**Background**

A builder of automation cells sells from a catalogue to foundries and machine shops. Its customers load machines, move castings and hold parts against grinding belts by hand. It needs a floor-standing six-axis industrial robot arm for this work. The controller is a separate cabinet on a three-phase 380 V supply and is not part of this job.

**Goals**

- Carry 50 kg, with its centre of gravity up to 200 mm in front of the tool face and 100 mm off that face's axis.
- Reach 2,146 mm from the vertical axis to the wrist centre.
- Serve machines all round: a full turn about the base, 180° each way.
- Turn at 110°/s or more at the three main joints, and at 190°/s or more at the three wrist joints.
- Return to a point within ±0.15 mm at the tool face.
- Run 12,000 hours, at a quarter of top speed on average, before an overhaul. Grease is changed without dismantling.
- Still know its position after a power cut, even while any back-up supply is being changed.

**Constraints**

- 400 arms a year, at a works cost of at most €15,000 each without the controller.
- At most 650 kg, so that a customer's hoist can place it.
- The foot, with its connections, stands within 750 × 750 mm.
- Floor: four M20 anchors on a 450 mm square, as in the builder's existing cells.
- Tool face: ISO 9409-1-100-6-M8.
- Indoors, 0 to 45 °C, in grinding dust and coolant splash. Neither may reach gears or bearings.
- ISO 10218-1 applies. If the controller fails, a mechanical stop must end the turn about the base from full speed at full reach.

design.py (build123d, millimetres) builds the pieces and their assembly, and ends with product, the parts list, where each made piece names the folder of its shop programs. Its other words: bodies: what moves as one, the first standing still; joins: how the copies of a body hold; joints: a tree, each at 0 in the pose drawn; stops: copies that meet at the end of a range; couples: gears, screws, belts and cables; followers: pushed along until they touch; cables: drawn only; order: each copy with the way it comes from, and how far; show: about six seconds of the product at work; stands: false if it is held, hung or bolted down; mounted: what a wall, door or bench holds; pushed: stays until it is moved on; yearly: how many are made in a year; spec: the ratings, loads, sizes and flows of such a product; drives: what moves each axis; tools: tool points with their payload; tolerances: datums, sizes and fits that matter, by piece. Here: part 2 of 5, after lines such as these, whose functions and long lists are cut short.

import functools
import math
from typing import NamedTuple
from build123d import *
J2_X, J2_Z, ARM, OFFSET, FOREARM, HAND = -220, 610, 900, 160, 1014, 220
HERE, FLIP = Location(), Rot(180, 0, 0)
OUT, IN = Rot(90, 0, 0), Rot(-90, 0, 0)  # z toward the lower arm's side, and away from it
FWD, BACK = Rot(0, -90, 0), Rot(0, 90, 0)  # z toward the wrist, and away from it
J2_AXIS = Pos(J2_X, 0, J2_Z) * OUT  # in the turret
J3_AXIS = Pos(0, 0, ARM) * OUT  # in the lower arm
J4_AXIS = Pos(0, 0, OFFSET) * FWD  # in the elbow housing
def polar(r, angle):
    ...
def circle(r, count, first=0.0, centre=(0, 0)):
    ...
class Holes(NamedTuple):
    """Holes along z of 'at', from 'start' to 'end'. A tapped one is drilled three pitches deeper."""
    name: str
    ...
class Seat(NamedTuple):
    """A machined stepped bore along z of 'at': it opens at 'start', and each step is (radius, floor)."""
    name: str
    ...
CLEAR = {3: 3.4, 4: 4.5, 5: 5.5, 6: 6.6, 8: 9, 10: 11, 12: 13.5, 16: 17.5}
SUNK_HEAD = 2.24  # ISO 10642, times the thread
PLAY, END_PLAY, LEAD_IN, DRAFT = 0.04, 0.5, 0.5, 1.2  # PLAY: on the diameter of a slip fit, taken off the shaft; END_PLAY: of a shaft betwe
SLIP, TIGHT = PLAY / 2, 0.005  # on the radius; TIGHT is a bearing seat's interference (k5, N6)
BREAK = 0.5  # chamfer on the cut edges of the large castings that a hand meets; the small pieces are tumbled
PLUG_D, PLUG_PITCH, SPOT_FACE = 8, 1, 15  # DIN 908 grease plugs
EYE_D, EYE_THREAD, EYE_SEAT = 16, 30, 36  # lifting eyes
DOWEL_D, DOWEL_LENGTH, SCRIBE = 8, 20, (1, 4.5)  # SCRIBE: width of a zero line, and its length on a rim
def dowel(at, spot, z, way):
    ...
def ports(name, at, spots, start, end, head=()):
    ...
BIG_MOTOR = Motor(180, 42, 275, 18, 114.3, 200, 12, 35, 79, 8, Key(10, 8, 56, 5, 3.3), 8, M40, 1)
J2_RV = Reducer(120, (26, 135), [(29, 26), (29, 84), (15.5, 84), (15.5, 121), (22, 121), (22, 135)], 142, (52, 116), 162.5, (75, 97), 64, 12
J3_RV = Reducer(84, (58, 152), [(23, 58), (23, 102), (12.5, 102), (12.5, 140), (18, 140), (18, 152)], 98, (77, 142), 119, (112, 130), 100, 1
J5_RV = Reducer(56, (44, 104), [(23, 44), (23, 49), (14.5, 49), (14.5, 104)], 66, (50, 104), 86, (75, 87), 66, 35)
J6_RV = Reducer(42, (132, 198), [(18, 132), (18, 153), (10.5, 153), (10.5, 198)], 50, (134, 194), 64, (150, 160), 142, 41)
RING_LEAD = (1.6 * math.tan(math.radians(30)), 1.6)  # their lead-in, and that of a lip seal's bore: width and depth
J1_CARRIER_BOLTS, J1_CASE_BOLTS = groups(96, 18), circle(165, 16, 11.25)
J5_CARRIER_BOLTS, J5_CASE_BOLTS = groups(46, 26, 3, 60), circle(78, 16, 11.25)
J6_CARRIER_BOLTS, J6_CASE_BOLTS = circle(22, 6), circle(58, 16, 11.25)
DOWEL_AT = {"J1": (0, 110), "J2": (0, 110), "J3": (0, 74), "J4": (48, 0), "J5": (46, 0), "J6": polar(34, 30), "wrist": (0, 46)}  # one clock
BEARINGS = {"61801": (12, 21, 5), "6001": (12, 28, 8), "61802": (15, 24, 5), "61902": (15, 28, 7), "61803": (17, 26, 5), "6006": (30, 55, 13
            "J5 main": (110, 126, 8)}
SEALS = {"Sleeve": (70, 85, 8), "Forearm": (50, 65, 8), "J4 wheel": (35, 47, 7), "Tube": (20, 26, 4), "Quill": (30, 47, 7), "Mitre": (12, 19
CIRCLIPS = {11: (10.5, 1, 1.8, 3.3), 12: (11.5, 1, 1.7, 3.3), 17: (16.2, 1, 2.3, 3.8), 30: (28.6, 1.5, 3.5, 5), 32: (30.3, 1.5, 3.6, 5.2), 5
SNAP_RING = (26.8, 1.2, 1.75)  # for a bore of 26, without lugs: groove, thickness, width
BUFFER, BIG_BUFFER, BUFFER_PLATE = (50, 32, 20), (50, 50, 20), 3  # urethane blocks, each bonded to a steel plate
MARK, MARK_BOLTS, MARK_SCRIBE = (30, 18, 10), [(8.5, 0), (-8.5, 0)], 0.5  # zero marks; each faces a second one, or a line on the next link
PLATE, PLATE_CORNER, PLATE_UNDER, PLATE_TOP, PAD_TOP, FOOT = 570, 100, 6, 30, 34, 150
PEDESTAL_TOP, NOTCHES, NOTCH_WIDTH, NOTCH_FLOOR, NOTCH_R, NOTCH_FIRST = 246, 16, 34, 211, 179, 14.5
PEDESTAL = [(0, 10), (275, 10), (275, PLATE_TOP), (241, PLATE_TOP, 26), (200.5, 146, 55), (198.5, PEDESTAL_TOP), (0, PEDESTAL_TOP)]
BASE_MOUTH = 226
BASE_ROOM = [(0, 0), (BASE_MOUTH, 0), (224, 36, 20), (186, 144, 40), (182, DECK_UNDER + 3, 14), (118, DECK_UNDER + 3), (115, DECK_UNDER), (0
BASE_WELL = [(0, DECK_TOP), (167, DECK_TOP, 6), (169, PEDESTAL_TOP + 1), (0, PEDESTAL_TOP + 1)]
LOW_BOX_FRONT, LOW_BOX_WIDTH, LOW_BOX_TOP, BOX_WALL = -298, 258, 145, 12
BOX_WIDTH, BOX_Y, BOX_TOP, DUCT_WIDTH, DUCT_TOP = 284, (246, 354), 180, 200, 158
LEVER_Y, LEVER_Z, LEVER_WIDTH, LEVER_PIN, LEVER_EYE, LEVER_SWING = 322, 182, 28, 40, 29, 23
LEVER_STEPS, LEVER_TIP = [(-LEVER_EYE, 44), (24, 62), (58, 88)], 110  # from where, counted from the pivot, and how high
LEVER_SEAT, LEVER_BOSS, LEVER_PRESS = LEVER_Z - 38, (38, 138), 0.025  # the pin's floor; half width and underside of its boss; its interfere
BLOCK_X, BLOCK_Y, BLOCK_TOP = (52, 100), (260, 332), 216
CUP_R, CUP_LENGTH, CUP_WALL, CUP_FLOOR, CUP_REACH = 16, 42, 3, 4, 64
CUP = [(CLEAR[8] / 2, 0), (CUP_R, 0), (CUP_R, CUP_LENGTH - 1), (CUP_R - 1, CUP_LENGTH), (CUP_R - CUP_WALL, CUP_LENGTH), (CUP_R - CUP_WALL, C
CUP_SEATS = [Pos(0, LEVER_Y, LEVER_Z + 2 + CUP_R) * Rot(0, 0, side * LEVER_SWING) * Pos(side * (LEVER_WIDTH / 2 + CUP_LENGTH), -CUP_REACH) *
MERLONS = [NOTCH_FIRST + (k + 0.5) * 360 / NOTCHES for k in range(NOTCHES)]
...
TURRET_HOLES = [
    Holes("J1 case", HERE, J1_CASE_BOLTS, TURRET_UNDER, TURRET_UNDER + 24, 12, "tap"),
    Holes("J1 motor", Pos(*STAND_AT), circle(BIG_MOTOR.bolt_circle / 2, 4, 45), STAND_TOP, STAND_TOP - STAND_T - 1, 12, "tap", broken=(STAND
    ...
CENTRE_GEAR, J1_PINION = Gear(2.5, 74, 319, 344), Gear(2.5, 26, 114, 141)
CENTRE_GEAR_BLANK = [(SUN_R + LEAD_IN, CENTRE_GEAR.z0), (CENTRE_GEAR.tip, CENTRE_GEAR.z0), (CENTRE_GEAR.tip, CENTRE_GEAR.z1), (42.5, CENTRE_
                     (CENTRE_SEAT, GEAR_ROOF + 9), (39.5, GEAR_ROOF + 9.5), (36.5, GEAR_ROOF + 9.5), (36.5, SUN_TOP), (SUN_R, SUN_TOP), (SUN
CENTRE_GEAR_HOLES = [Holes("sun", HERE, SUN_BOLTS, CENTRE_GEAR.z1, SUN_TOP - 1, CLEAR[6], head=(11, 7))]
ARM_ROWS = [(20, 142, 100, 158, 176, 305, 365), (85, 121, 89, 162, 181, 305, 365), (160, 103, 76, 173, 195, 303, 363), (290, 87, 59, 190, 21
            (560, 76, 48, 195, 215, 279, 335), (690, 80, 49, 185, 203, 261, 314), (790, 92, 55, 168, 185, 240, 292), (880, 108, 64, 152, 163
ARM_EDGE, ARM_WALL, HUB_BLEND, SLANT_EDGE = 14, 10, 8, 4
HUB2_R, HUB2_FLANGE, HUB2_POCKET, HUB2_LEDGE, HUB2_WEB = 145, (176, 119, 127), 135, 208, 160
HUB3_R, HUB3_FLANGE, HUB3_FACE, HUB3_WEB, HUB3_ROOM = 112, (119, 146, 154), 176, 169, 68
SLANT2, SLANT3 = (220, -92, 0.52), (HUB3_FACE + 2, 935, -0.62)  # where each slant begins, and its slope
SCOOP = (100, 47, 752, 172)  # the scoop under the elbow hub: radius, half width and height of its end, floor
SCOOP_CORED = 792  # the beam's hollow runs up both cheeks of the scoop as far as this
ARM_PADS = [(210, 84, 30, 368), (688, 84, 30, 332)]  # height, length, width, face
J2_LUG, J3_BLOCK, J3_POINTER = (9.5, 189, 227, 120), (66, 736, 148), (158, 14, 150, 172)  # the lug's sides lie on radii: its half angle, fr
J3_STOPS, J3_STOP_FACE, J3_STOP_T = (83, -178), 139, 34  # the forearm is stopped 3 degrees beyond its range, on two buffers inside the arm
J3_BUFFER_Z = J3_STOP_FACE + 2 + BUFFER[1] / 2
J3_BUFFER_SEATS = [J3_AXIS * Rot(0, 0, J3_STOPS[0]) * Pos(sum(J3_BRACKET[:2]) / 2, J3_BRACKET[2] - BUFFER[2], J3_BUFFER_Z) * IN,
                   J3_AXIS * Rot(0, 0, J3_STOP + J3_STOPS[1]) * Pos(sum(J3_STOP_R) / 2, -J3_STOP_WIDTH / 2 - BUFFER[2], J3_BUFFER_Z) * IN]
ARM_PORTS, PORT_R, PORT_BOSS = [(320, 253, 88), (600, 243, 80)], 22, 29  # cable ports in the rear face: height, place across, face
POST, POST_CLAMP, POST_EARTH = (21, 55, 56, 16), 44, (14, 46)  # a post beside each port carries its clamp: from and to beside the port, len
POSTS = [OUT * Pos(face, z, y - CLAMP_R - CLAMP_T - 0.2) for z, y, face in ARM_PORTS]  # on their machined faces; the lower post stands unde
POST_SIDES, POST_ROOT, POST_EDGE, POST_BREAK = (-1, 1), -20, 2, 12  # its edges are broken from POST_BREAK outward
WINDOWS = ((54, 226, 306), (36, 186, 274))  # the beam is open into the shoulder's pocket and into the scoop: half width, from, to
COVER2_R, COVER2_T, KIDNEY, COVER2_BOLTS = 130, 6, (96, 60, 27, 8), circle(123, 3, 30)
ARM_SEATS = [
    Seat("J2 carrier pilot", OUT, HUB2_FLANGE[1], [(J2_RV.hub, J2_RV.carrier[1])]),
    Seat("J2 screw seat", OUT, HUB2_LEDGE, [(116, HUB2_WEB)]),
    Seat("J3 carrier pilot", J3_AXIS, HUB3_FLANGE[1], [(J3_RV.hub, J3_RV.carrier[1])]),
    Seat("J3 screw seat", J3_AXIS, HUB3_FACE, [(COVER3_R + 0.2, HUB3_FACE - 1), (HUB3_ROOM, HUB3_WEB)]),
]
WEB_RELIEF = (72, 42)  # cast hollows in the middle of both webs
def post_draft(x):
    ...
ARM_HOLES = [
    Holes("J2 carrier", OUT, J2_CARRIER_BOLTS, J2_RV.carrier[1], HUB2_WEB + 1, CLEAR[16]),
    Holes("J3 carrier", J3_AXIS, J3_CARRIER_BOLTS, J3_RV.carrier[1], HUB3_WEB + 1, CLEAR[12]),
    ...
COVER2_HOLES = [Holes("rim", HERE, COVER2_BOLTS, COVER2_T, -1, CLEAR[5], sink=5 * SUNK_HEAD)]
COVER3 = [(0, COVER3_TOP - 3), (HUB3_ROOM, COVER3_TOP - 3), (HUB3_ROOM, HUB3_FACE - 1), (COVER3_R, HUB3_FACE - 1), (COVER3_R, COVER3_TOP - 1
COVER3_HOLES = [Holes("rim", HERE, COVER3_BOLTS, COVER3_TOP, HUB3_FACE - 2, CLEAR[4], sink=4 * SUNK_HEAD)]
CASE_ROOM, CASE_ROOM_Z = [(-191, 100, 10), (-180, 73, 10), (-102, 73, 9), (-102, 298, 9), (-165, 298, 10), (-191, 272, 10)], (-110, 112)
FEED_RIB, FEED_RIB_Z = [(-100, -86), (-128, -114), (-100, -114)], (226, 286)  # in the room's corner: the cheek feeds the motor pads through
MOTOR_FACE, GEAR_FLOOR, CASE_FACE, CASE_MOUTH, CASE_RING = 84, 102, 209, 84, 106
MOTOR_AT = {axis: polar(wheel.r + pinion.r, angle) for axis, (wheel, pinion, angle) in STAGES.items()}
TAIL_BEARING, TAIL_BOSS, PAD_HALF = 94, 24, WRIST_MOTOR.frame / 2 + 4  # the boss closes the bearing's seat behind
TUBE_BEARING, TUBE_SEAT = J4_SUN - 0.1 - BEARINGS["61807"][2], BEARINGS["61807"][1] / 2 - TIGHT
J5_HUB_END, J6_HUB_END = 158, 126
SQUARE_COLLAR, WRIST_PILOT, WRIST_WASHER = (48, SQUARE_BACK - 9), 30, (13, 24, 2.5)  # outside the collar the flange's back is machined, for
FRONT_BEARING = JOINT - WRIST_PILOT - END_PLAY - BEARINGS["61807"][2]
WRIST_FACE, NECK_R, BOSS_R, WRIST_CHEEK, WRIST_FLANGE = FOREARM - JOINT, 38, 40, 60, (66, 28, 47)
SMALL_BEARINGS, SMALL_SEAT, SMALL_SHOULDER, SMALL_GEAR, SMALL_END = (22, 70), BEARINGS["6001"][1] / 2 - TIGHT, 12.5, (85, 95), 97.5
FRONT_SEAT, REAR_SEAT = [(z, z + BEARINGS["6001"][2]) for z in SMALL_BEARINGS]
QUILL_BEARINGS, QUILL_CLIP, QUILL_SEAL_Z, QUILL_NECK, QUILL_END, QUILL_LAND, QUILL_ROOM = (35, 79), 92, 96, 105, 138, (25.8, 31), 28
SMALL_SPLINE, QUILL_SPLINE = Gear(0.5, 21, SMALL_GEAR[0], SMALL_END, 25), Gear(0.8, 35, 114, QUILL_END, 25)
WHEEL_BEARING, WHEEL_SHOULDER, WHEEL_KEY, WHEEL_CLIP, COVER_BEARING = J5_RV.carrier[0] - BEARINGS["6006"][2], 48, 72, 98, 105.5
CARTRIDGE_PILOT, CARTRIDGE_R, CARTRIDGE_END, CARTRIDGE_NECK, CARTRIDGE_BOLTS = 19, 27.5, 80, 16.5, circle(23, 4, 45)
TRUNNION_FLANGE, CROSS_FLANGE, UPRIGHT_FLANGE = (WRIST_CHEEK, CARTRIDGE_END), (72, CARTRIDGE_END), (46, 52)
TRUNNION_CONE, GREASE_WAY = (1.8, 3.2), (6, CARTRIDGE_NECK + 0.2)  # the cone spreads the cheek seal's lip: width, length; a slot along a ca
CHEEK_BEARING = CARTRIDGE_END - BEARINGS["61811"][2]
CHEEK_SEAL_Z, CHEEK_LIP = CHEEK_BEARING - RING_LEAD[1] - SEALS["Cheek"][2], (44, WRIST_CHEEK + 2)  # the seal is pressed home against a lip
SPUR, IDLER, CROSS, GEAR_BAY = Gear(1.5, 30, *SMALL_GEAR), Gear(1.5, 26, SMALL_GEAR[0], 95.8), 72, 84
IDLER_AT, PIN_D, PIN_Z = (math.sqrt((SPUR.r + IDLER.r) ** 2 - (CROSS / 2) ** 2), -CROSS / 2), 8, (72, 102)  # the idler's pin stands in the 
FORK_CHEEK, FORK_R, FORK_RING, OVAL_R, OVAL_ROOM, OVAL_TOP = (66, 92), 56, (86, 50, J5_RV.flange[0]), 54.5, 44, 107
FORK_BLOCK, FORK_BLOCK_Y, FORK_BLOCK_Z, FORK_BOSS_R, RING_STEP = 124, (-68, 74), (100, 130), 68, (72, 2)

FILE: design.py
FORK_ROOM, TUNNEL, FORK_RECESS = 20.5, (25.5, 29, 26, 22), (34, 54, -34, 40, 5)  # the tunnel: radius, half width of its foot, end, and the dome there; the recess on each side of it
FORK_PORT = Pos(FORK_BOSS_R + 1, 0, -122) * Plane.YZ.location * Rot(0, 0, 180)  # the milled seat of the J6 grease plug
OVAL_BOLTS = [(x, y - CROSS * (y < 0)) for x, y in circle(48.7, 8, 22.5)]
J5_LINE = ((0, 1 - FORK_RING[0]), (0, -2 - FORK_RING[0]), FORK_RING[2], FORK_RING[2] - SCRIBE[1])  # in line with the neck's mark at J5 = 0
OVAL_LINES = [((0, 39), (side * 6, 50), OVAL_TOP, OVAL_TOP - MARK_SCRIBE) for side in (1, -1)]  # the pointer on the cover
FORK_SEATS = [
    Seat("J5 case pilot", IN, FORK_RING[2], [(J5_RV.body, FORK_RING[1])], (0,)),
    Seat("cheek bearing and seal", OUT, GEAR_BAY, [(BEARINGS["61811"][1] / 2 - TIGHT, CHEEK_BEARING), (SEALS["Cheek"][1] / 2, CHEEK_SEAL_Z), (CARTRIDGE_R + 1.5, CHEEK_LIP[1])], (1,)),
    Seat("cross cartridge pilot", OUT * Pos(0, -CROSS), GEAR_BAY, [(CARTRIDGE_R + 0.5, CROSS_FLANGE[0]), (CARTRIDGE_PILOT, 29)]),
    Seat("J6 case pilot", FLIP, J6_RV.flange[0], [(J6_RV.body, J6_RV.carrier[0] - 3)], (0,)),
    Seat("upright cartridge pilot", FLIP, J6_RV.carrier[0] - 3, [(CARTRIDGE_R + 3.5, CROSS + UPRIGHT_FLANGE[0]), (CARTRIDGE_PILOT, CROSS + 28)]),
]
FORK_HOLES = [
    Holes("J5 case", IN, J5_CASE_BOLTS, FORK_RING[2], FORK_RING[1] - 1, 6, "tap"),
    Holes("cross cartridge", OUT * Pos(0, -CROSS), CARTRIDGE_BOLTS, CROSS_FLANGE[0], CROSS_FLANGE[0] - 10, 4, "tap"),
    Holes("upright cartridge", FLIP, CARTRIDGE_BOLTS, CROSS + UPRIGHT_FLANGE[0], CROSS + UPRIGHT_FLANGE[0] - 11.5, 4, "tap"),
    Holes("idler", OUT, [IDLER_AT], GEAR_BAY, PIN_Z[0], PIN_D - 0.01, "ream"),
    Holes("oval cover", OUT, OVAL_BOLTS, FORK_CHEEK[1], FORK_CHEEK[1] - 11, 4, "tap"),
    Holes("J6 case", FLIP, J6_CASE_BOLTS, J6_RV.flange[0], J6_RV.flange[0] - 14, 6, "tap"),
    ports("J6 grease", FORK_PORT, [(0, 0)], 0, -10),
    Holes("J6 passage", FORK_PORT, [(0, 0)], 0, CARTRIDGE_R - FORK_BOSS_R, 6),
]


def cartridge_profile(flange, journal):
    """The flange of a 'journal' carries the cheek's seal and bearing, and has a lead-in at both ends."""
    (z0, z1), pilot, (front, shoulder), (wide, long) = flange, CARTRIDGE_PILOT - SLIP, FRONT_SEAT, TRUNNION_CONE
    r = CARTRIDGE_R + TIGHT * journal
    rim = [(r - wide, z0), (r, z0 + long), (r, z1 - 1.2), (r - 0.6, z1)] if journal else [(r, z0), (r, z1 - LEAD_IN), (r - LEAD_IN, z1)]
    tail = [(CARTRIDGE_NECK, z1), (CARTRIDGE_NECK, CARTRIDGE_END)] * (z1 < CARTRIDGE_END)
    return [(SMALL_SEAT + 0.3, front), (CARTRIDGE_NECK, front), (CARTRIDGE_NECK, shoulder), (CARTRIDGE_PILOT - LEAD_IN, shoulder), (pilot, shoulder + LEAD_IN), (pilot, z0), *rim, *tail, (SMALL_SEAT + 0.3, CARTRIDGE_END),
            (SMALL_SEAT, CARTRIDGE_END - 0.3), (SMALL_SEAT, REAR_SEAT[0]), (SMALL_SHOULDER, REAR_SEAT[0]), (SMALL_SHOULDER, shoulder), (SMALL_SEAT, shoulder), (SMALL_SEAT, front + 0.3)]


def cartridge_holes(flange):
    return [Holes("flange", HERE, CARTRIDGE_BOLTS, flange[1], flange[0] - 1, CLEAR[4])]


# J6's grease runs from the oval room along the slots in both cartridges, and through the reducer to the plug in the tool flange.
CARTRIDGES = {"Trunnion": (TRUNNION_FLANGE, True), "Cross cartridge": (CROSS_FLANGE, False), "Upright cartridge": (UPRIGHT_FLANGE, False)}
SPACER_Z, SPACER_R, SPACER_BORE = (QUILL_CLIP, WRIST_FACE + WRIST_PILOT - 0.1), BEARINGS["6006"][1] / 2 - SLIP, 22
SPACER = [(24.5, SPACER_Z[0]), (27, SPACER_Z[0]), (SPACER_R, SPACER_Z[0] + LEAD_IN), (SPACER_R, SPACER_Z[1] - 3), (26.5, SPACER_Z[1]), (SPACER_BORE, SPACER_Z[1]), (SPACER_BORE, QUILL_SEAL_Z + SEALS["Quill"][2]),
          (SEALS["Quill"][1] / 2, QUILL_SEAL_Z + SEALS["Quill"][2]), (SEALS["Quill"][1] / 2, SPACER_Z[0] + 3)]
OVAL_LEDGE, OVAL_FLOOR, OVAL_EDGE = IDLER.z1 + 1.2, SMALL_END + 1.5, 1
OVAL_POCKETS = [(10, (0, 0), OVAL_FLOOR), (10, (0, -CROSS), OVAL_FLOOR), (PIN_D / 2 + SLIP, IDLER_AT, PIN_Z[1] + 0.5)]  # for the ends of both shafts and the idler's pin
OVAL_HOLES = [Holes("rim", HERE, OVAL_BOLTS, OVAL_TOP, FORK_CHEEK[1] - 1, CLEAR[4], sink=4 * SUNK_HEAD), ports("grease", HERE, [(0, 0), (0, -CROSS)], OVAL_TOP, OVAL_FLOOR - 1)]
DOME_R, DOME_RIM, DOME_TOP, DOME_SEAT, SCALLOP = 88, 100, 121, 93, 12
DOME_ROOM, DOME_PORT = COVER_BEARING + 6.5, DOME_TOP - 1
DOME = [(0, DOME_ROOM), (10.5, DOME_ROOM), (10.5, COVER_BEARING + 5.2), (12, COVER_BEARING + 5.2), (12, COVER_BEARING + LEAD_IN), (12 + LEAD_IN, COVER_BEARING), (J5_RV.body, COVER_BEARING), (J5_RV.body, J5_RV.flange[1] + LEAD_IN),
        (J5_RV.body + LEAD_IN, J5_RV.flange[1]), (DOME_R, J5_RV.flange[1]), (DOME_R, DOME_RIM - 2), (DOME_R - 2, DOME_RIM), (71, DOME_RIM), (70, DOME_TOP - 4), (66, DOME_TOP), (0, DOME_TOP)]  # it carries the J5 input's far bearing
DOME_HOLES = [Holes("rim", HERE, J5_CASE_BOLTS, DOME_SEAT, J5_RV.flange[1] - 1, CLEAR[6]), ports("grease", HERE, [(0, 0)], DOME_TOP, DOME_ROOM - 1, (SPOT_FACE, DOME_TOP - DOME_PORT))]
COLLAR_Z, COLLAR_FLATS, COLLAR_R, COLLAR_LUG = (J6_RV.flange[0] + 0.3, 170, 194), 140, 68, (16, 78)
J6_MARK = Pos(0, COLLAR_LUG[1], 183) * IN
COLLAR_SEATS = [Seat("case flange", HERE, COLLAR_Z[0], [(J6_RV.rim + 0.1, J6_RV.flange[1]), (J6_RV.body + 0.1, COLLAR_Z[2])])]
COLLAR_HOLES = [Holes("case", HERE, J6_CASE_BOLTS, COLLAR_Z[2], J6_RV.flange[1] - 1, CLEAR[6], head=(11, 26)), Holes("zero mark", J6_MARK, MARK_BOLTS, 0, -9, 4, "tap")]
FLANGE_R, FLANGE_BACK, FLANGE_RECESS = 73, 195, (31.5, 6)  # ISO 9409-1-100-6-M8
TOOL_FLANGE = [(0, J6_RV.carrier[1]), (J6_RV.hub, J6_RV.carrier[1]), (J6_RV.hub, FLANGE_BACK + LEAD_IN), (J6_RV.hub + LEAD_IN, FLANGE_BACK), (FLANGE_R - 2, FLANGE_BACK), (FLANGE_R, FLANGE_BACK + 2), (FLANGE_R, HAND - 12),
               (FLANGE_R - 4, HAND - 9), (FLANGE_R - 4, HAND - 3), (FLANGE_R - 7, HAND), (FLANGE_RECESS[0] + LEAD_IN, HAND), (FLANGE_RECESS[0], HAND - LEAD_IN), (FLANGE_RECESS[0], HAND - FLANGE_RECESS[1]), (0, HAND - FLANGE_RECESS[1])]
FLANGE_HOLES = [
    Holes("carrier", HERE, J6_CARRIER_BOLTS, HAND - FLANGE_RECESS[1], J6_RV.carrier[1] - 1, CLEAR[10], head=(17, 10.5)),
    dowel(HERE, DOWEL_AT["J6"], J6_RV.carrier[1], 1),
    ports("J6 grease outlet", HERE, [(0, 0)], HAND - FLANGE_RECESS[1], J6_RV.carrier[1] - 1, (SPOT_FACE, 3.5)),
    Holes("tool", HERE, circle(50, 6, 30), HAND, HAND - 14, 8, "tap", broken=(HAND,)),
    Holes("tool pin", HERE, [(50, 0)], HAND, HAND - 10, 8, "ream", broken=(HAND,)),
]
J6_LINE = ((0, FLANGE_R - 1), (0, FLANGE_R + 2), FLANGE_BACK, FLANGE_BACK + SCRIBE[1])  # in line with the collar's mark at J6 = 0
J2_LINE = ((J2_MARK_X, J2_LUG[1] - 1), (J2_MARK_X, J2_LUG[1] + 24), J2_LUG[3], J2_LUG[3] + 1.5)  # on the arm's lug, facing the turret's mark at J2 = 0
MARK_HOLES = [Holes("screws", HERE, MARK_BOLTS, MARK[2], -1, CLEAR[4], head=(8, 5))]
J5_INPUT = [(8.5, WHEEL_SHOULDER), (14, WHEEL_SHOULDER), (14, WHEEL_CLIP), (8.5, WHEEL_CLIP)]
J6_INPUT = [(SMALL_SPLINE.minor, REAR_SEAT[1]), (8, REAR_SEAT[1]), (8, CARTRIDGE_END + 2), (10, CARTRIDGE_END + 2), (10, SMALL_GEAR[1]), (SMALL_SPLINE.minor, SMALL_GEAR[1])]  # on its shaft, as a spur gear sits
# The wrist finds its pilot first, then the quill's spline, then the inner one; each socket has a lead-in, and a groove for the broach's chips.
TUBE_END, TUBE_MOUTH, SHAFT_MOUTH, END_GAP, CHIP_GROOVE = 132, FOREARM - QUILL_SPLINE.z0, FOREARM - SMALL_SPLINE.z0, 1, 4
TUBE_SOCKET, SHAFT_SOCKET = (FOREARM - QUILL_END - END_GAP, TUBE_MOUTH), (FOREARM - SMALL_END - END_GAP, SHAFT_MOUTH)
# The pilot bearing holds the inner shaft in the tube. A snap ring in front of it stops the shaft one way, and the floor of the tail bearing's seat the other.
PILOT_CLIP = TUBE_SOCKET[0] - CHIP_GROOVE - 4
PILOT_BEARING = PILOT_CLIP - SNAP_RING[1] - END_PLAY - BEARINGS["61803"][2]
TUBE_SEAL_Z, TRACK = TUBE_END + 1, (J6_HUB_END + 1.5, TUBE_END + 10)  # the seal runs on a hardened and ground track
TUBE_SEAL_END = TUBE_SEAL_Z + SEALS["Tube"][2]
TUBE = [(12, TUBE_SEAL_END), (13, TUBE_SEAL_END), (13, TUBE_SEAL_Z), (13.6, TUBE_END), (15.5, TUBE_END),
        (16 - SLIP, TUBE_END + LEAD_IN), (16 - SLIP, J5_HUB_END), (17, J5_HUB_END), (17.5 + TIGHT, J5_HUB_END + LEAD_IN), (17.5 + TIGHT, TUBE_BEARING + 7), (19, TUBE_BEARING + 7),
        (19, FRONT_BEARING), (17.5 + TIGHT, FRONT_BEARING), (17.5 + TIGHT, FRONT_BEARING + 8), (17.3, FRONT_BEARING + 9), (17.3, TUBE_MOUTH - LEAD_IN), (16.8, TUBE_MOUTH),
        (QUILL_SPLINE.tip + 0.4, TUBE_MOUTH), (QUILL_SPLINE.minor, TUBE_MOUTH - 2), (QUILL_SPLINE.minor, TUBE_SOCKET[0]), (13, TUBE_SOCKET[0]), (13, PILOT_BEARING - 1), (12, PILOT_BEARING - 1)]
INNER_SHAFT = [(0, TAIL_BEARING), (7, TAIL_BEARING), (7.5 + TIGHT, TAIL_BEARING + LEAD_IN), (7.5 + TIGHT, TAIL_BEARING + 7), (8.5 - SLIP, TAIL_BEARING + 7), (8.5 - SLIP, J6_HUB_END), (9.5, J6_HUB_END), (10, TRACK[0]),
               (10, TRACK[1]), (10.5, TRACK[1] + 1), (10.5, PILOT_BEARING - 3), (10, PILOT_BEARING - 2), (10, PILOT_BEARING),
               (8.5 + TIGHT, PILOT_BEARING), (8.5 + TIGHT, PILOT_BEARING + 6), (8.3, PILOT_BEARING + 7), (8.3, SHAFT_MOUTH - LEAD_IN), (7.8, SHAFT_MOUTH),
               (SMALL_SPLINE.tip + 0.4, SHAFT_MOUTH), (SMALL_SPLINE.minor, SHAFT_MOUTH - 1.4), (SMALL_SPLINE.minor, SHAFT_SOCKET[0] - CHIP_GROOVE), (0, SHAFT_SOCKET[0] - CHIP_GROOVE)]
SNAP_RING_LEAD = Seat("lead-in for the snap ring", HERE, TUBE_SOCKET[0] - CHIP_GROOVE, [(13, PILOT_CLIP)], (0,))
TUBE_KEY, SHAFT_KEY = 148, 116.5


# ================================================================ features that many pieces share
def outline(points):
    """A sketch through (u, v) points; a third number rounds that corner."""
    turn = sum(a[0] * b[1] - b[0] * a[1] for a, b in zip(points, points[1:] + points[:1]))
    with BuildSketch() as sketch:
        Polygon(*[p[:2] for p in points[::1 if turn > 0 else -1]], align=None)
        for p in points:
            if len(p) > 2:
                fillet(sketch.vertices().sort_by_distance((p[0], p[1], 0))[0], p[2])
    return sketch.sketch


def disc(r, centre=(0, 0)):
    with BuildSketch() as sketch, Locations(centre):
        Circle(r)
    return sketch.sketch


def block(x0, x1, y0, y1, r=0):
    return outline([(x, y, r) if r else (x, y) for x, y in ((x0, y0), (x1, y0), (x1, y1), (x0, y1))])


def oblong(length, width, centre=(0, 0), angle=0):
    with BuildSketch() as sketch, Locations(centre):
        SlotOverall(length, width, rotation=angle)
    return sketch.sketch


def prism(sketch, z0, z1, edge=0, draft=0, root=0):
    """The sketch drawn out from z0 to z1, narrowing by 'draft'; 'edge' rounds the rim at z1, and 'root' that at z0."""
    with BuildPart() as part:
        extrude(sketch, abs(z1 - z0), dir=(0, 0, 1), taper=draft)
        for r, rim in ((edge, -1), (root, 0)):
            if r:
                fillet(part.edges().group_by(Axis.Z)[rim], r)
        if z1 < z0:
            mirror(about=Plane.XY, mode=Mode.REPLACE)
    return part.part.moved(Pos(0, 0, z0))


def parted(sketch, z0, z1, edge=0):
    """The sketch drawn out both ways from z = 0, where the mould parts."""
    with BuildPart() as part:
        add([prism(sketch, 0, z, edge, 1) for z in (z0, z1)])
    return part.part


def blended(shape, other, r, where=lambda edge: True):
    """Two shapes as one, with a fillet where they meet."""
    with BuildPart() as part:
        add([shape, other])
        fillet([edge for edge in new_edges(shape, other, combined=part.part) if where(edge)], r)
    return part.part


def turned(profile):
    """A (radius, z) profile revolved about z."""
    with BuildPart() as part:
        revolve(Plane.XZ * outline(profile), Axis.Z)
    return part.part


def rod(r, z0, z1, bore=0):
    return turned([(bore, z0), (r, z0), (r, z1), (bore, z1)])


def cut(*shapes):
    add(list(shapes), mode=Mode.SUBTRACT)


def hole_shape(h):
    r, depth = h.d / 2, abs(h.end - h.start)
    points = [(0, 0), (r, 0)]
    if h.head:
        points = [(0, 0), *[(h.head[0] / 2 + h.rim, 0)] * bool(h.rim), (h.head[0] / 2, h.rim), (h.head[0] / 2, h.head[1]), (r, h.head[1])]
    if h.sink:
        points = [(0, 0), (h.sink / 2, 0), (r, h.sink / 2 - r)]
    points.append((r, depth))
    if h.kind != "drill":
        r, depth_more = ((h.d - h.pitch) / 2, 3 * h.pitch) if h.kind == "tap" else (r - 0.1, 1)
        points += [(r, depth), (r, depth := depth + depth_more)]
    points.append((0, depth + r / math.tan(math.radians(59))))
    return turned([(u, h.start + h.way * v) for u, v in points])


def countersink(r, z, way):
    """It breaks the edge of a mouth at z, from which the hole goes along 'way'."""
    return turned([(0, z - way * BREAK), (r + 2 * BREAK, z - way * BREAK), (r - BREAK, z + way * 2 * BREAK), (0, z + way * 2 * BREAK)])


def drill(holes):
    for h in holes:
        for shape in (hole_shape(h), *[countersink(h.d / 2, *mouth) for mouth in h.open_mouths]):
            cut(*[h.at * Pos(*spot) * shape for spot in h.spots])


def edge_break(sketch, z, way):
    """What a chamfer takes from the rim of a face at z, which looks along 'way'."""
    with BuildSketch() as beside:
        offset(sketch, 2 * BREAK)
    with BuildSketch() as clear:
        offset(sketch, 3 * BREAK)
    with BuildPart() as ring:
        add(prism(clear.sketch, z - way * 3 * BREAK, z))
        cut(prism(beside.sketch, z - way * 3 * BREAK, z, draft=45))
    return ring.part


def seat_shape(seat):
    way, points, top = math.copysign(1, seat.steps[0][1] - seat.start), [(0, seat.start)], seat.start
    for k, (r, floor) in enumerate(seat.steps):
        wide, deep = RING_LEAD if k in seat.sealed else (0, 0) if k else (LEAD_IN, LEAD_IN)
        points += [(r + wide, top)] * bool(wide) + [(r, top + way * deep), (r, floor)]
        top = floor
    return seat.at * turned([*points, (0, top)])


def bore(seats):
    for seat in seats:
        cut(seat_shape(seat))


def scribe(a, b, z0, z1):
    """An engraved line from a to b."""
    middle, angle = (Vector(a) + Vector(b)) / 2, math.degrees(math.atan2(b[1] - a[1], b[0] - a[0]))
    return prism(oblong(math.dist(a, b) + SCRIBE[0], SCRIBE[0], middle, angle), z0, z1)


def key_place(key, r, z):
    """Where a key lies in a shaft of radius r along z."""
    return Pos(r - key.shaft, 0, z) * BACK


def key_seat(key, r, z):
    return key_place(key, r, z) * prism(oblong(key.length, key.width), 0, key.height + 1)


def keyway(key, r, z0, z1):
    return prism(block(0, r + key.hub, -key.width / 2, key.width / 2), z0, z1)


def clip_groove(d, z, way):
    """A DIN 471 groove whose loaded side is at z."""
    groove, thickness = CIRCLIPS[d][:2]
    return rod(d / 2 + 1, z, z + way * (thickness + 0.1), groove / 2)


def half_tooth(r, pitch_r, gear, thinner):
    """Half the angle that an involute tooth takes at radius r."""
    involute, angle = lambda a: math.tan(a) - a, math.radians(gear.angle)
    return (math.pi * gear.module / 2 - thinner) / (2 * pitch_r) + involute(angle) - involute(math.acos(min(pitch_r * math.cos(angle) / r, 1)))


def tooth_gaps(gear):
    """All that the hob takes from a blank; a tooth stands on +x."""
    root, over = gear.root, gear.tip + 0.15 * gear.module
    low = max(root + 0.01, gear.r * math.cos(math.radians(gear.angle)))
    side = [(r, 180 / gear.teeth - math.degrees(half_tooth(r, gear.r, gear, gear.backlash))) for r in (root, low, (low + over) / 2, over)]
    with BuildSketch() as gap:
        with BuildLine():
            for hand in (1, -1):
                flank = [polar(r, hand * a) for r, a in side]
                if low - root > 0.1:
                    Line(*flank[:2])
                ThreePointArc(flank[low - root > 0.1], *flank[2:])
            for r, a in (side[0], side[-1]):
                Line(polar(r, a), polar(r, -a))
        make_face()
    shape = prism(gap.sketch, gear.z0 - 0.01, gear.z1 + 0.01)
    return [Rot(0, 0, (k + 0.5) * 360 / gear.teeth) * shape for k in range(gear.teeth)]


def spline_section(spline):
    """The broach for a hub on this spline; a gap lies on +x."""
    side = [(r, math.degrees(half_tooth(r, spline.r, spline, 0))) for r in (spline.minor - 0.1, spline.r, spline.r + 1.15 * spline.module)]
    return [polar(r, 360 * k / spline.teeth + hand * a) for k in range(spline.teeth) for hand in (-1, 1) for r, a in side[::-hand]]


def spline_bore(spline, z0, z1):
    return prism(outline(spline_section(spline)), z0, z1)


def cone_point(gear, distance, height):
    """(radius, z) on a mitre gear: 'distance' from the apex, 'height' over the pitch cone as it is at the heel."""
    height *= distance / gear.z1
    return (distance + height) / math.sqrt(2), (distance - height) / math.sqrt(2)


def mitre_flank(gear):
    """One side of a mitre's gap on the back cone, from the root up: (half width, height over the pitch cone)."""
    radii = [gear.z1 + k * gear.module for k in (-1.25, -0.1, 1.15)]
    angles = [math.pi * gear.module / (2 * gear.z1) - half_tooth(r, gear.z1, gear, gear.backlash) for r in radii]
    return [(r * math.sin(a), r * math.cos(a) - gear.z1) for r, a in zip(radii, angles)]


def mitre_gaps(gear):
    """The straight gaps of a mitre gear whose apex is the origin; a tooth stands on +x."""
    sections = []
    for distance in (gear.z0 - 0.5, gear.z1 + 0.5):
        left, right = ([(r, hand * u * distance / gear.z1, z) for u, v in mitre_flank(gear) for r, z in [cone_point(gear, distance, v)]] for hand in (1, -1))
        sections.append(Wire([Edge.make_three_point_arc(*left), Edge.make_line(left[2], right[2]), Edge.make_three_point_arc(*right[::-1]), Edge.make_line(right[0], left[0])]))
    shape = Solid.make_loft(sections, ruled=True)
    return [Rot(0, 0, (k + 0.5) * 360 / gear.teeth) * shape for k in range(gear.teeth)]


def mitre_rim(gear):
    """A mitre blank from under the root at the toe, over the tips, to under the root at the heel."""
    m = gear.module
    return [cone_point(gear, gear.z0, -2.2 * m), cone_point(gear, gear.z0, m), cone_point(gear, gear.z1, m), cone_point(gear, gear.z1, -2.2 * m)]


# ================================================================ base
def low_box():
    half = LOW_BOX_WIDTH / 2
    with BuildPart() as box:
        add(prism(block(LOW_BOX_FRONT, -100, -half, half), PLATE_UNDER, LOW_BOX_TOP, draft=DRAFT))
        fillet(box.edges().filter_by(Axis.X).group_by(Axis.Z)[-1], 12)
    return box.part


def foot_sketch(less=0):
    near, far = PLATE / 2 - FOOT + less, PLATE / 2 - less
    return outline([(near, near, 30 - less), (far, near), (far, far, PLATE_CORNER - less), (near, far)])


def sole():
    """The machined face of a foot."""
    return foot_sketch(PLATE_UNDER * math.tan(math.radians(DRAFT)))

def base_skin():
    half = PLATE / 2
    with BuildPart() as plate:
        add(prism(block(-half, half, -half, half, PLATE_CORNER), PLATE_UNDER, PAD_TOP, draft=DRAFT))
        with BuildSketch() as between_pads:
            Rectangle(PLATE + 10, PLATE + 10)
            with PolarLocations(0, 4):
                add(block(half - PLATE_CORNER, PLATE, half - PLATE_CORNER, PLATE, 30), mode=Mode.SUBTRACT)
        cut(prism(between_pads.sketch, PAD_TOP, PLATE_TOP, draft=5))
        add(turned(PEDESTAL))
    above_plate = lambda edge: edge.bounding_box().min.Z > PLATE_TOP - 0.1
    duct = prism(block(-DUCT_WIDTH / 2, DUCT_WIDTH / 2, 100, BOX_Y[0] + 30, 10), PLATE_UNDER, DUCT_TOP, 8, DRAFT)
    box = prism(block(-BOX_WIDTH / 2, BOX_WIDTH / 2, *BOX_Y, 14), PLATE_UNDER, BOX_TOP, 10, DRAFT)
    with BuildPart() as skin:
        add(blended(blended(plate.part, low_box(), 8, above_plate), blended(box, duct, 6, lambda edge: edge.bounding_box().max.Z > PLATE_TOP), 6, lambda edge: above_plate(edge) and edge.center().Z > 2 * PLATE_TOP and edge.center().Y < BOX_Y[0] - 15))
        with PolarLocations(0, 4):
            add(prism(foot_sketch(), PLATE_UNDER, 0, draft=DRAFT))
        with PolarLocations(0, NOTCHES, NOTCH_FIRST):
            add(prism(block(NOTCH_R, NOTCH_R + 40, -NOTCH_WIDTH / 2, NOTCH_WIDTH / 2, 3), PEDESTAL_TOP + 1, NOTCH_FLOOR, draft=DRAFT), mode=Mode.SUBTRACT)
        for x0, x1 in (BLOCK_X, (-BLOCK_X[1], -BLOCK_X[0])):  # the stop lever's two blocks
            add(prism(block(x0, x1, *BLOCK_Y, 5), BOX_TOP - 10, BLOCK_TOP, 4, DRAFT))
        add(prism(block(-BLOCK_X[1] + 6, BLOCK_X[1] - 6, BLOCK_Y[0] + 1, BLOCK_Y[1] - 1), BOX_TOP - 10, LEVER_Z, 1.5, DRAFT))
        add(prism(disc(LEVER_EYE - 1, (0, LEVER_Y)), BOX_TOP - 12, LEVER_Z, draft=DRAFT))
        for panel, (w, h) in ((SOCKET_PANEL, SOCKET_PLATE), (BATTERY_PANEL, BATTERY_PLATE)):
            add(panel * prism(block(-w / 2, w / 2, -h / 2 - 8 * (panel is SOCKET_PANEL), h / 2, 6), -18, 0))
    return skin.part


def lever_bay():
    """Between the seats of the two cups, and out of the blocks at both ends."""
    side = [(CUP_SEATS[0] * Pos(x, 0)).position for x in (-CUP_REACH - 10, LEVER_TIP + 5 - CUP_REACH)]
    return outline([(p.X, p.Y) for p in side] + [(-p.X, p.Y) for p in side[::-1]])


@functools.cache
def base_room():
    with BuildPart() as room:
        add(turned(BASE_ROOM))
        add(prism(block(LOW_BOX_FRONT + BOX_WALL + 4, -100, BOX_WALL - LOW_BOX_WIDTH / 2, LOW_BOX_WIDTH / 2 - BOX_WALL, 8), 0, LOW_BOX_TOP - BOX_WALL, 5, DRAFT))
        add(prism(block(BOX_WALL - DUCT_WIDTH / 2 + 2, DUCT_WIDTH / 2 - BOX_WALL - 2, 100, BOX_Y[0] + 40, 8), PLATE_UNDER + BOX_WALL, DUCT_TOP - BOX_WALL - 2, 6, root=6))
        add(prism(block(BOX_WALL + 3 - BOX_WIDTH / 2, BOX_WIDTH / 2 - BOX_WALL - 3, BOX_Y[0] + BOX_WALL + 2, BOX_Y[1] - BOX_WALL - 3, 8), PLATE_UNDER + BOX_WALL, BOX_TOP - 20, 6, root=6))
        for panel, (w, h) in ((SOCKET_PANEL, SOCKET_WINDOW), (BATTERY_PANEL, BATTERY_WINDOW)):
            add(panel * prism(block(-w / 2, w / 2, -h / 2, h / 2, 8), -30, 1))
        half, under = LEVER_BOSS
        cut(prism(block(-half, half, LEVER_Y - half, BOX_Y[1], 8), under, BOX_TOP), prism(block(*CLAMP_WEB, 3), 0, BOX_TOP))
    return room.part


@functools.cache
def base_casting():
    with BuildPart() as casting:
        add(base_skin())
        cut(base_room(), turned(BASE_WELL))
    return casting.part


def side_flat(at):
    """A seat on a round side, open to the top."""
    return at * prism(block(-30, 30, -MARK[1] / 2 - 1, 50), 0, 5)


def make_base():
    with BuildPart() as base:
        add(base_casting())
        cut(prism(lever_bay(), LEVER_Z, BLOCK_TOP), side_flat(BASE_MARK), side_flat(DRAIN))
        cut(prism(lever_bay(), BLOCK_TOP - BREAK, BLOCK_TOP + BREAK, draft=-45))
        with PolarLocations(0, 4):
            cut(edge_break(sole(), 0, -1))
        cut(turned([(0, 0), (BASE_MOUTH + BREAK, 0), (BASE_MOUTH - BREAK, 2 * BREAK), (0, 2 * BREAK)]))
        bore(BASE_SEATS)
        drill(BASE_HOLES)
    return base.part


def make_cable_sleeve():
    with BuildPart() as sleeve:
        add(turned(SLEEVE))
        drill(SLEEVE_HOLES)
    return sleeve.part


def lever_sketch(grow=0):
    with BuildSketch() as sketch:
        Circle(LEVER_EYE + grow)
        add(block(0, LEVER_TIP + grow, -LEVER_WIDTH / 2 - grow, LEVER_WIDTH / 2 + grow, 3))
        fillet(sketch.vertices().filter_by_position(Axis.X, 1, LEVER_EYE + grow - 1), 10.5 - grow)
    return sketch.sketch


def make_stop_lever():
    with BuildPart() as lever:
        extrude(lever_sketch(), LEVER_STEPS[-1][1])
        for (_, height), (end, _) in zip(LEVER_STEPS, LEVER_STEPS[1:]):
            cut(prism(block(-LEVER_TIP, end, -LEVER_TIP, LEVER_TIP), height, LEVER_TIP))
        bore([LEVER_BORE])
    return lever.part


def make_pivot_pin():
    with BuildPart() as pin:
        add(turned(PIVOT))
        drill([PIVOT_HOLE])
    return pin.part


def make_crush_cup():
    return turned(CUP)


def panel_sketch(size, bolts):
    with BuildSketch() as sketch:
        RectangleRounded(*size, 6)
        with Locations(*bolts):
            Circle(CLEAR[5] / 2, mode=Mode.SUBTRACT)
    return sketch.sketch


SOCKET_PLATE_HOLES = [Holes("socket", Pos(*at), bolts, PANEL_T, -1, 4, "tap") for at, bolts in ((POWER_AT, POWER_BOLTS), (SIGNAL_AT, SIGNAL_BOLTS))]
BATTERY_PLATE_HOLES = [Holes("standoff", HERE, BOARD_BOLTS, PANEL_T, -1, 4.2, "ream")]


def socket_plate_sketch():
    with BuildSketch() as sketch:
        add(panel_sketch(SOCKET_PLATE, SOCKET_PLATE_BOLTS))
        with Locations(POWER_AT):
            RectangleRounded(*POWER_CUT, 3, mode=Mode.SUBTRACT)
        add(disc(SIGNAL_CUT / 2, SIGNAL_AT), mode=Mode.SUBTRACT)
    return sketch.sketch


def battery_plate_sketch():
    return panel_sketch(BATTERY_PLATE, BATTERY_PLATE_BOLTS)


def make_socket_plate():
    with BuildPart() as plate:
        extrude(socket_plate_sketch(), PANEL_T)
        drill(SOCKET_PLATE_HOLES)
    return plate.part


def make_battery_plate():
    with BuildPart() as plate:
        extrude(battery_plate_sketch(), PANEL_T)
        drill(BATTERY_PLATE_HOLES)
    return plate.part


def make_battery_board():
    with BuildPart() as board:
        with BuildSketch():
            Rectangle(*BOARD)
            with Locations(*BOARD_BOLTS):
                Circle(3.2 / 2, mode=Mode.SUBTRACT)
            with Locations(*CELLS), Locations(*HOLDER_PEGS):
                Circle(HOLDER_PEG_D / 2, mode=Mode.SUBTRACT)
        extrude(amount=BOARD_T)
    return board.part


# ================================================================ turret
def beyond_dog_seat(stock):
    return AT_DOG * prism(block(DOG_SEAT + stock, RING_RIB + 5, -RING_R, RING_R), *RING_Z)


def tenon_slot():
    depth, half = TENON
    return block(DOG_SEAT - depth, DOG_SEAT + depth, -half, half, DOG_ROOT)


@functools.cache
def stop_ring_casting():
    with BuildPart() as casting:
        add(prism(disc(RING_R), *RING_Z, draft=DRAFT))
        with PolarLocations(0, len(J1_CASE_BOLTS), 11.25):
            add(prism(block(RING_R - 20, RING_RIB, -9, 9, 3), *RING_Z, draft=4))
        add(AT_DOG * prism(block(RING_R - 36, RING_R, -DOG_EARS[1] - 2, DOG_EARS[1] + 2, 3), *RING_Z, draft=DRAFT))
        cut(beyond_dog_seat(1.8))
        add(Rot(0, 0, MERLONS[2] - 90) * prism(block(RING_R - 20, MARK_R + 2.5, -22, 22, 7), RING_Z[0], RING_PAD_TOP, 5, DRAFT))
        cut(*[prism(disc(RING_POCKET[0], spot), RING_Z[1], RING_Z[1] - RING_POCKET[1], draft=5) for spot in RING_HOLES[1].spots])
    return casting.part


def make_stop_ring():
    with BuildPart() as ring:
        add(stop_ring_casting())
        cut(side_flat(RING_MARK), beyond_dog_seat(0), AT_DOG * prism(tenon_slot(), *RING_Z))
        cut(RING_MARK * Pos(0, -MARK[1] / 2) * Plane.YZ.location * prism(outline([(-BREAK, -2 * BREAK), (2 * BREAK, BREAK), (-BREAK, BREAK)]), -30, 30))  # the flat's lower edge
        bore(RING_SEATS)
        drill(RING_HOLES)
    return ring.part


def dog_sketch():
    (ear, ear_half), (body, body_half), (nose, nose_half) = DOG_EARS, DOG_BODY, DOG_NOSE
    end, half = DOG_SEAT - TENON[0] + END_PLAY, TENON[1] - TENON_PLAY / 2
    side = [(end, half - TENON_CHAMFER), (end + TENON_CHAMFER, half), (DOG_SEAT, half), (DOG_SEAT, ear_half), (ear, ear_half, 3), (ear, body_half + 4, DOG_ROOT), (body, body_half, 3),
            (body, nose_half, DOG_ROOT), (nose, nose_half, 3)]
    return outline(side + [(x, -y, *r) for x, y, *r in side[::-1]])


def make_stop_dog():
    with BuildPart() as dog:
        add(AT_DOG * prism(dog_sketch(), RING_Z[0], DOG_TOP))
        cut(AT_DOG * prism(block(DOG_BODY[0] + DOG_ROOT, DOG_NOSE[0] + 1, -DOG_BODY[1], DOG_BODY[1]), DOG_NOSE_TOP, DOG_TOP))
        drill([DOG_HOLES])
    return dog.part


def drum_sketch(r, foot):
    with BuildSketch() as sketch:
        Circle(r)
        add(outline(foot))
    return sketch.sketch


@functools.cache
def drum_pocket():
    """The room round the J2 motor's pot."""
    with BuildPart() as pocket:
        add(prism(drum_sketch(DRUM_R - DRUM_RIM, DRUM_POCKET), DRUM_Z[0] - 1, GROOVE_FLOOR, draft=DRAFT))
        add(prism(outline(FOOT_CORE), GROOVE_FLOOR - 1, FOOT_CORE_FLOOR, 4, DRAFT))
        cut(turned([(0, POT_FACE), (POT_R, POT_FACE, 6), (POT_ROOT, GROOVE_FLOOR + 1), (0, GROOVE_FLOOR + 1)]))
    return pocket.part


@functools.cache
def turret_casting():
    deck = blended(turned(DISC), OUT * prism(outline(RIB), *RIB_Z, 5, DRAFT, 5), 6, lambda edge: edge.center().X > 0)
    drum = blended(parted(drum_sketch(DRUM_R, DRUM_FOOT), *DRUM_Z, 3), prism(disc(21, (-8, -205)), DRUM_Z[1] - 1, DRUM_Z[1] + 8, 4, 5), 3)
    drum = blended(drum, prism(outline([(22, -250), (58, -250), (68, -178, 6), (18, -186, 6)]), DRUM_Z[1] - 1, DRUM_Z[1] + 22, 4, 2), 3)  # buttress
    with BuildPart() as casting:
        add(J2_AXIS * drum)
        cut(J2_AXIS * drum_pocket())
        add(deck)
        with BuildPart() as skirt:
            add(prism(drum_sketch(SKIRT_R, SKIRT_CAM), TURRET_UNDER + 2, SKIRT_TOP))
            add(turned([(0, TURRET_UNDER), (SKIRT_R + 30, TURRET_UNDER), (SKIRT_R + 30, SKIRT_TOP - 3), (DISC_R - 4, SKIRT_TOP), (0, SKIRT_TOP)]), mode=Mode.INTERSECT)
        x, z, length, width, height = RIB_PAD
        add(OUT * prism(oblong(length, width, (x, z), 90), RIB_Z[1] - 1, RIB_Z[1] + height, 3, 5))
        add([prism(disc(r, spot), DISC_TOP - 6, DISC_TOP, draft=10) for r, spots in ((11, J1_PORTS), (EYE_SEAT / 2 + 1, DISC_EYES)) for spot in spots])
        add(prism(disc(SEAL_BOSS[0]), WELL_FLOOR - 1, SEAL_BOSS[1], 2, 10))
        add([Pos(*spot) * Rot(0, 0, angle) * prism(block(-14, 34, -14, 14, 8), DISC_TOP - 6, DISC_TOP, draft=10) for spot, angle in DISC_CLAMPS])
        add(TRUNK_CLAMP * prism(block(*TRUNK_PAD), -TRUNK_PAD_ROOT, 0, 2, 5))
        add(Pos(*STAND_AT) * turned(STAND))
        add(Pos(*STAND_AT) * prism(block(*[-STAND_SIDE / 2, STAND_SIDE / 2] * 2, 14), STAND_TOP - STAND_T, STAND_TOP, root=1.5))
        near, far = J2_STOP_R
        lug = outline([(J2_STOP_ROOT, 50), (near + 2, 50), (far, 100, 10), (far, J2_STOP_Z, 4), (near, J2_STOP_Z, 4), (near, DRUM_Z[1] - 1), (J2_STOP_ROOT, DRUM_Z[1] - 1)])
        add([J2_AXIS * Rot(0, 0, angle) * OUT * prism(lug, -side * BIG_BUFFER[2], -side * (BIG_BUFFER[2] + thickness)) for (angle, side), thickness in zip(J2_STOPS, J2_STOP_T)])
        add(J2_MARK * prism(block(-21, 21, -12, 12, 4), -12, 0))
        cut(turned([(0, TURRET_UNDER - 1), (135, TURRET_UNDER - 1), (135, GEAR_ROOF, 10), (0, GEAR_ROOF)]))  # J1 gear room
        cut(Pos(*STAND_AT) * turned(STAND_ROOM))
        cut(J2_AXIS * turned([(0, POT_FLOOR), (124, POT_FLOOR, 5), (127, DRUM_Z[1] + 1), (0, DRUM_Z[1] + 1)]))
    return casting.part


def make_turret():
    with BuildPart() as turret:
        add(turret_casting())
        bore(TURRET_SEATS)
        drill(TURRET_HOLES)
    return turret.part


def make_centre_gear():
    with BuildPart() as gear:
        add(turned(CENTRE_GEAR_BLANK))
        cut(*tooth_gaps(CENTRE_GEAR))
        drill(CENTRE_GEAR_HOLES)
    return gear.part


def pinion_blank(gear, motor):
    """A sleeve on the motor's shaft; an end washer in the counterbore draws it onto the shaft's shoulder."""
    r, floor = motor.shaft / 2, motor.shaft_length + 1
    hub, room = round(1.6 * r + 0.4), math.ceil(1.3 * r)
    inside = [(room, gear.z1), (room, floor)] if gear.z1 > floor else []
    return [(r + LEAD_IN, motor.shoulder), (hub, motor.shoulder), (hub, gear.z0), (gear.tip, gear.z0), (gear.tip, gear.z1), *inside, (r, floor), (r, motor.shoulder + LEAD_IN)]


def pinion(gear, motor):
    with BuildPart() as part:
        add(turned(pinion_blank(gear, motor)))
        cut(*tooth_gaps(gear))
        cut(keyway(motor.key, motor.shaft / 2, motor.shoulder, motor.shaft_length + 1))
    return part.part


def make_j1_pinion():
    return pinion(J1_PINION, BIG_MOTOR)


def make_zero_mark():
    with BuildPart() as mark:
        add(prism(block(-MARK[0] / 2, MARK[0] / 2, -MARK[1] / 2, MARK[1] / 2, 2), 0, MARK[2]))
        cut(OUT * prism(outline([(0, MARK[2] - MARK_SCRIBE), (1, MARK[2] + 1 - MARK_SCRIBE), (-1, MARK[2] + 1 - MARK_SCRIBE)]), -MARK[1], MARK[1]))
        drill(MARK_HOLES)
    return mark.part


# ================================================================ lower arm
def arm_loft(wall):
    """The eight-sided beam, or the room inside it. Its inner and outer faces fall away from the middle, where the mould parts."""
    sections, slope = [], math.tan(math.radians(1))
    for z, half, flat, inner, inner_edge, outer_edge, outer in ARM_ROWS:
        r = ARM_EDGE - wall / 2
        side = [(half - 24 - 0.4 * wall, -inner - wall, r), (half - wall, -inner_edge - 0.4 * wall, r), (half - wall, -outer_edge + 0.3 * wall, r), (flat - 0.6 * wall, -outer + wall, r)]
        ridges = [(0, side[0][1] + slope * side[0][0]), (0, side[-1][1] - slope * side[-1][0])]
        sections.append(Pos(0, 0, z) * outline([ridges[0], *side, ridges[1], *[(-x, y, r) for x, y, r in side[::-1]]]))
    with BuildPart() as beam:
        loft(sections)
    return beam.part


def slant(begin, z, slope, wall=0):
    """All that lies outside a hub's slanted face."""
    way = math.copysign(1, slope)
    face = [(wall - begin, z - way * 150), (wall - begin, z, 60), (wall - begin - abs(slope) * 420, z + way * 420), (-520, z + way * 420), (-520, z - way * 150)]
    return [Rot(0, 0, side) * Plane.YZ.location * prism(outline(face), -200, 200) for side in (1, -1)]


def slanted(shape, begin, z, slope):
    """The shape cut to a hub's slanted face, whose rim is rounded."""
    with BuildPart() as part:
        add(shape)
        cut(*slant(begin, z, slope))
        faces = [face for face in part.faces().filter_by(GeomType.PLANE) if face.normal_at().Y < -0.5 and face.normal_at().Z * slope < -0.1]
        fillet([edge for face in faces for edge in face.edges().filter_by(GeomType.LINE, reverse=True)], SLANT_EDGE)
    return part.part


def arm_hub(r, flange, end):
    rim, z0, z1 = flange
    return turned([(0, z0), (rim, z0, 2), (rim, z1, 2), (r, z1 + 0.1 * (rim - r), min(16, rim - r - 3)), (r, end), (0, end)])


def scoop(grow):
    r, half, end, _ = SCOOP
    x, y = polar(r + grow, -22)
    with BuildSketch() as sketch:
        Circle(r + grow)
        add(outline([(-x, y), (-half - grow + 4, end - ARM - grow, 24 + grow), (half + grow - 4, end - ARM - grow, 24 + grow), (x, y)]))
    return sketch.sketch


@functools.cache
def arm_room():
    with BuildPart() as room:
        add(arm_loft(ARM_WALL))
        cut(*slant(*SLANT2, 1.2 * ARM_WALL), *slant(*SLANT3, 1.2 * ARM_WALL))
        cut(OUT * prism(disc(HUB2_R + 3), 100, 400), prism(block(-200, 200, -400, 0), 0, 128))
        cut(prism(block(-200, 200, -400, 0), SCOOP_CORED, ARM))
        cut(J3_AXIS * prism(scoop(1.2 * ARM_WALL), 100, 400))
        for (half, near, far), (z0, z1) in zip(WINDOWS, ((HUB2_POCKET - 20, HUB2_R + 20), (SCOOP[2] - 25, SCOOP[2] + 20))):
            add(prism(block(-half, half, -far, -near, 20), z0, z1))
        add([Pos(0, -y, z) * BACK * rod(PORT_R, 0, face + 1) for z, y, face in ARM_PORTS])
    return room.part


@functools.cache
def arm_skin():
    with BuildPart() as skin:
        add(slanted(slanted(blended(arm_loft(0), OUT * arm_hub(HUB2_R, HUB2_FLANGE, 400), HUB_BLEND), *SLANT2), *SLANT3))
        add(slanted(J3_AXIS * arm_hub(HUB3_R, HUB3_FLANGE, 300), *SLANT3))
        half, near, far, face = J2_LUG
        add(OUT * prism(outline([(*polar(r, 90 + side * half), 4) for r, side in ((near, -1), (far, -1), (far, 1), (near, 1))]), 200, face, 3))
        half, z0, face = J3_BLOCK
        add(OUT * prism(outline([(-half, z0, 20), (half, z0, 20), (half + 20, ARM - 60, 8), (-half - 20, ARM - 60, 8)]), 200, face, 4))
        add([seat * prism(block(-BUFFER[0] / 2, BUFFER[0] / 2, J3_BUFFER_Z - 215, J3_BUFFER_Z - J3_STOP_FACE, 4), -J3_STOP_T, 0) for seat in J3_BUFFER_SEATS])
        r, half, z0, z1 = J3_POINTER
        add(J3_AXIS * prism(outline([(-100, -26), (-100, 26), (-r, half, 4), (-r, -half, 4)]), z0, z1))
        for z, length, width, face in ARM_PADS:
            add(OUT * prism(block(-length / 2, length / 2, z - width / 2, z + width / 2, 11), face - 30, face, 3))
        add([Pos(0, -y, z) * BACK * prism(disc(PORT_BOSS), face - 16, face, draft=3) for z, y, face in ARM_PORTS])
        near, far, length, thickness = POST
        add([post * BACK * prism(block(-4, thickness + 1, side * near, side * far, 3), POST_ROOT, length, POST_EDGE, DRAFT) for post, side in zip(POSTS, POST_SIDES)])
        cut(OUT * turned([(0, HUB2_LEDGE), (HUB2_POCKET - 1, HUB2_LEDGE, 2), (HUB2_POCKET + 2, 400), (0, 400)]))
        cut(J3_AXIS * prism(scoop(0), 400, HUB3_FACE))
        with BuildSketch() as lower_floor:
            add(scoop(-2))
            Circle(HUB3_R, mode=Mode.SUBTRACT)
        cut(J3_AXIS * prism(lower_floor.sketch, HUB3_FACE + 1, SCOOP[3]))
        for at, r, z0, z1 in ((OUT, WEB_RELIEF[0], J2_RV.carrier[1], HUB2_WEB), (J3_AXIS, WEB_RELIEF[1], J3_RV.carrier[1], HUB3_WEB)):
            cut(at * rod(r, 100, z0 + 3), at * rod(r, z1 - 3, 300))
    return skin.part


@functools.cache
def arm_casting():
    with BuildPart() as casting:
        add(arm_skin())
        cut(arm_room())
    return casting.part


def post_face(side):
    near, far, length, _ = POST
    return outline([(0, side * (near + post_draft(0))), (length, side * (near + post_draft(length)), POST_EDGE), (length, side * (far - post_draft(length)), POST_EDGE), (0, side * (far - post_draft(0)))])


def make_lower_arm():
    with BuildPart() as arm:
        add(arm_casting())
        cut(OUT * scribe(*J2_LINE), *[post * prism(block(4, 70, -60, 60), 0, 5) for post in POSTS])
        cut(*[post * (edge_break(post_face(side), 0, 1) & prism(block(POST_BREAK, 70, -60, 60), -5, 5)) for post, side in zip(POSTS, POST_SIDES)])
        bore(ARM_SEATS)
        drill(ARM_HOLES)
    return arm.part

def kidney(grow):
    r, width, half_angle, _ = KIDNEY
    with BuildSketch() as sketch:
        SlotArc(Edge.make_circle(r, start_angle=90 - half_angle, end_angle=90 + half_angle), width + 2 * grow)
    return sketch.sketch


@functools.cache
def shoulder_cover_casting():
    with BuildPart() as casting:
        add(prism(disc(COVER2_R), 0, COVER2_T, draft=3))
        with PolarLocations(0, 3):
            add(prism(kidney(0), COVER2_T, COVER2_T + KIDNEY[3], 3, 5))
            add(prism(kidney(-COVER2_T), 0, KIDNEY[3], 2, 5), mode=Mode.SUBTRACT)
        plate = casting.faces().filter_by_position(Axis.Z, COVER2_T - 0.1, COVER2_T + 0.1).sort_by(SortBy.AREA)[-1]
        fillet([edge for root in plate.inner_wires() for edge in root.edges()], 2)
    return casting.part


def make_shoulder_cover():
    with BuildPart() as cover:
        add(shoulder_cover_casting())
        drill(COVER2_HOLES)
    return cover.part


def make_elbow_cover():
    with BuildPart() as cover:
        add(turned(COVER3))
        drill(COVER3_HOLES)
    return cover.part


# ================================================================ elbow
def motor_pads():
    with BuildSketch() as pads:
        for x, y in MOTOR_AT.values():
            add(block(x - PAD_HALF, x + PAD_HALF, y - PAD_HALF, y + PAD_HALF, 6))
        Circle(TAIL_BOSS)
    return pads.sketch


@functools.cache
def case_room():
    with BuildPart() as room:
        add(OUT * parted(outline(CASE_ROOM), *CASE_ROOM_Z, 5))
        cut(J4_AXIS * rod(CASE_RING - 4, 187, CASE_FACE, CASE_MOUTH - 4), J4_AXIS * rod(TAIL_BOSS - 4, TAIL_BEARING, GEAR_FLOOR + 1), prism(outline(FEED_RIB), *FEED_RIB_Z))
    return room.part
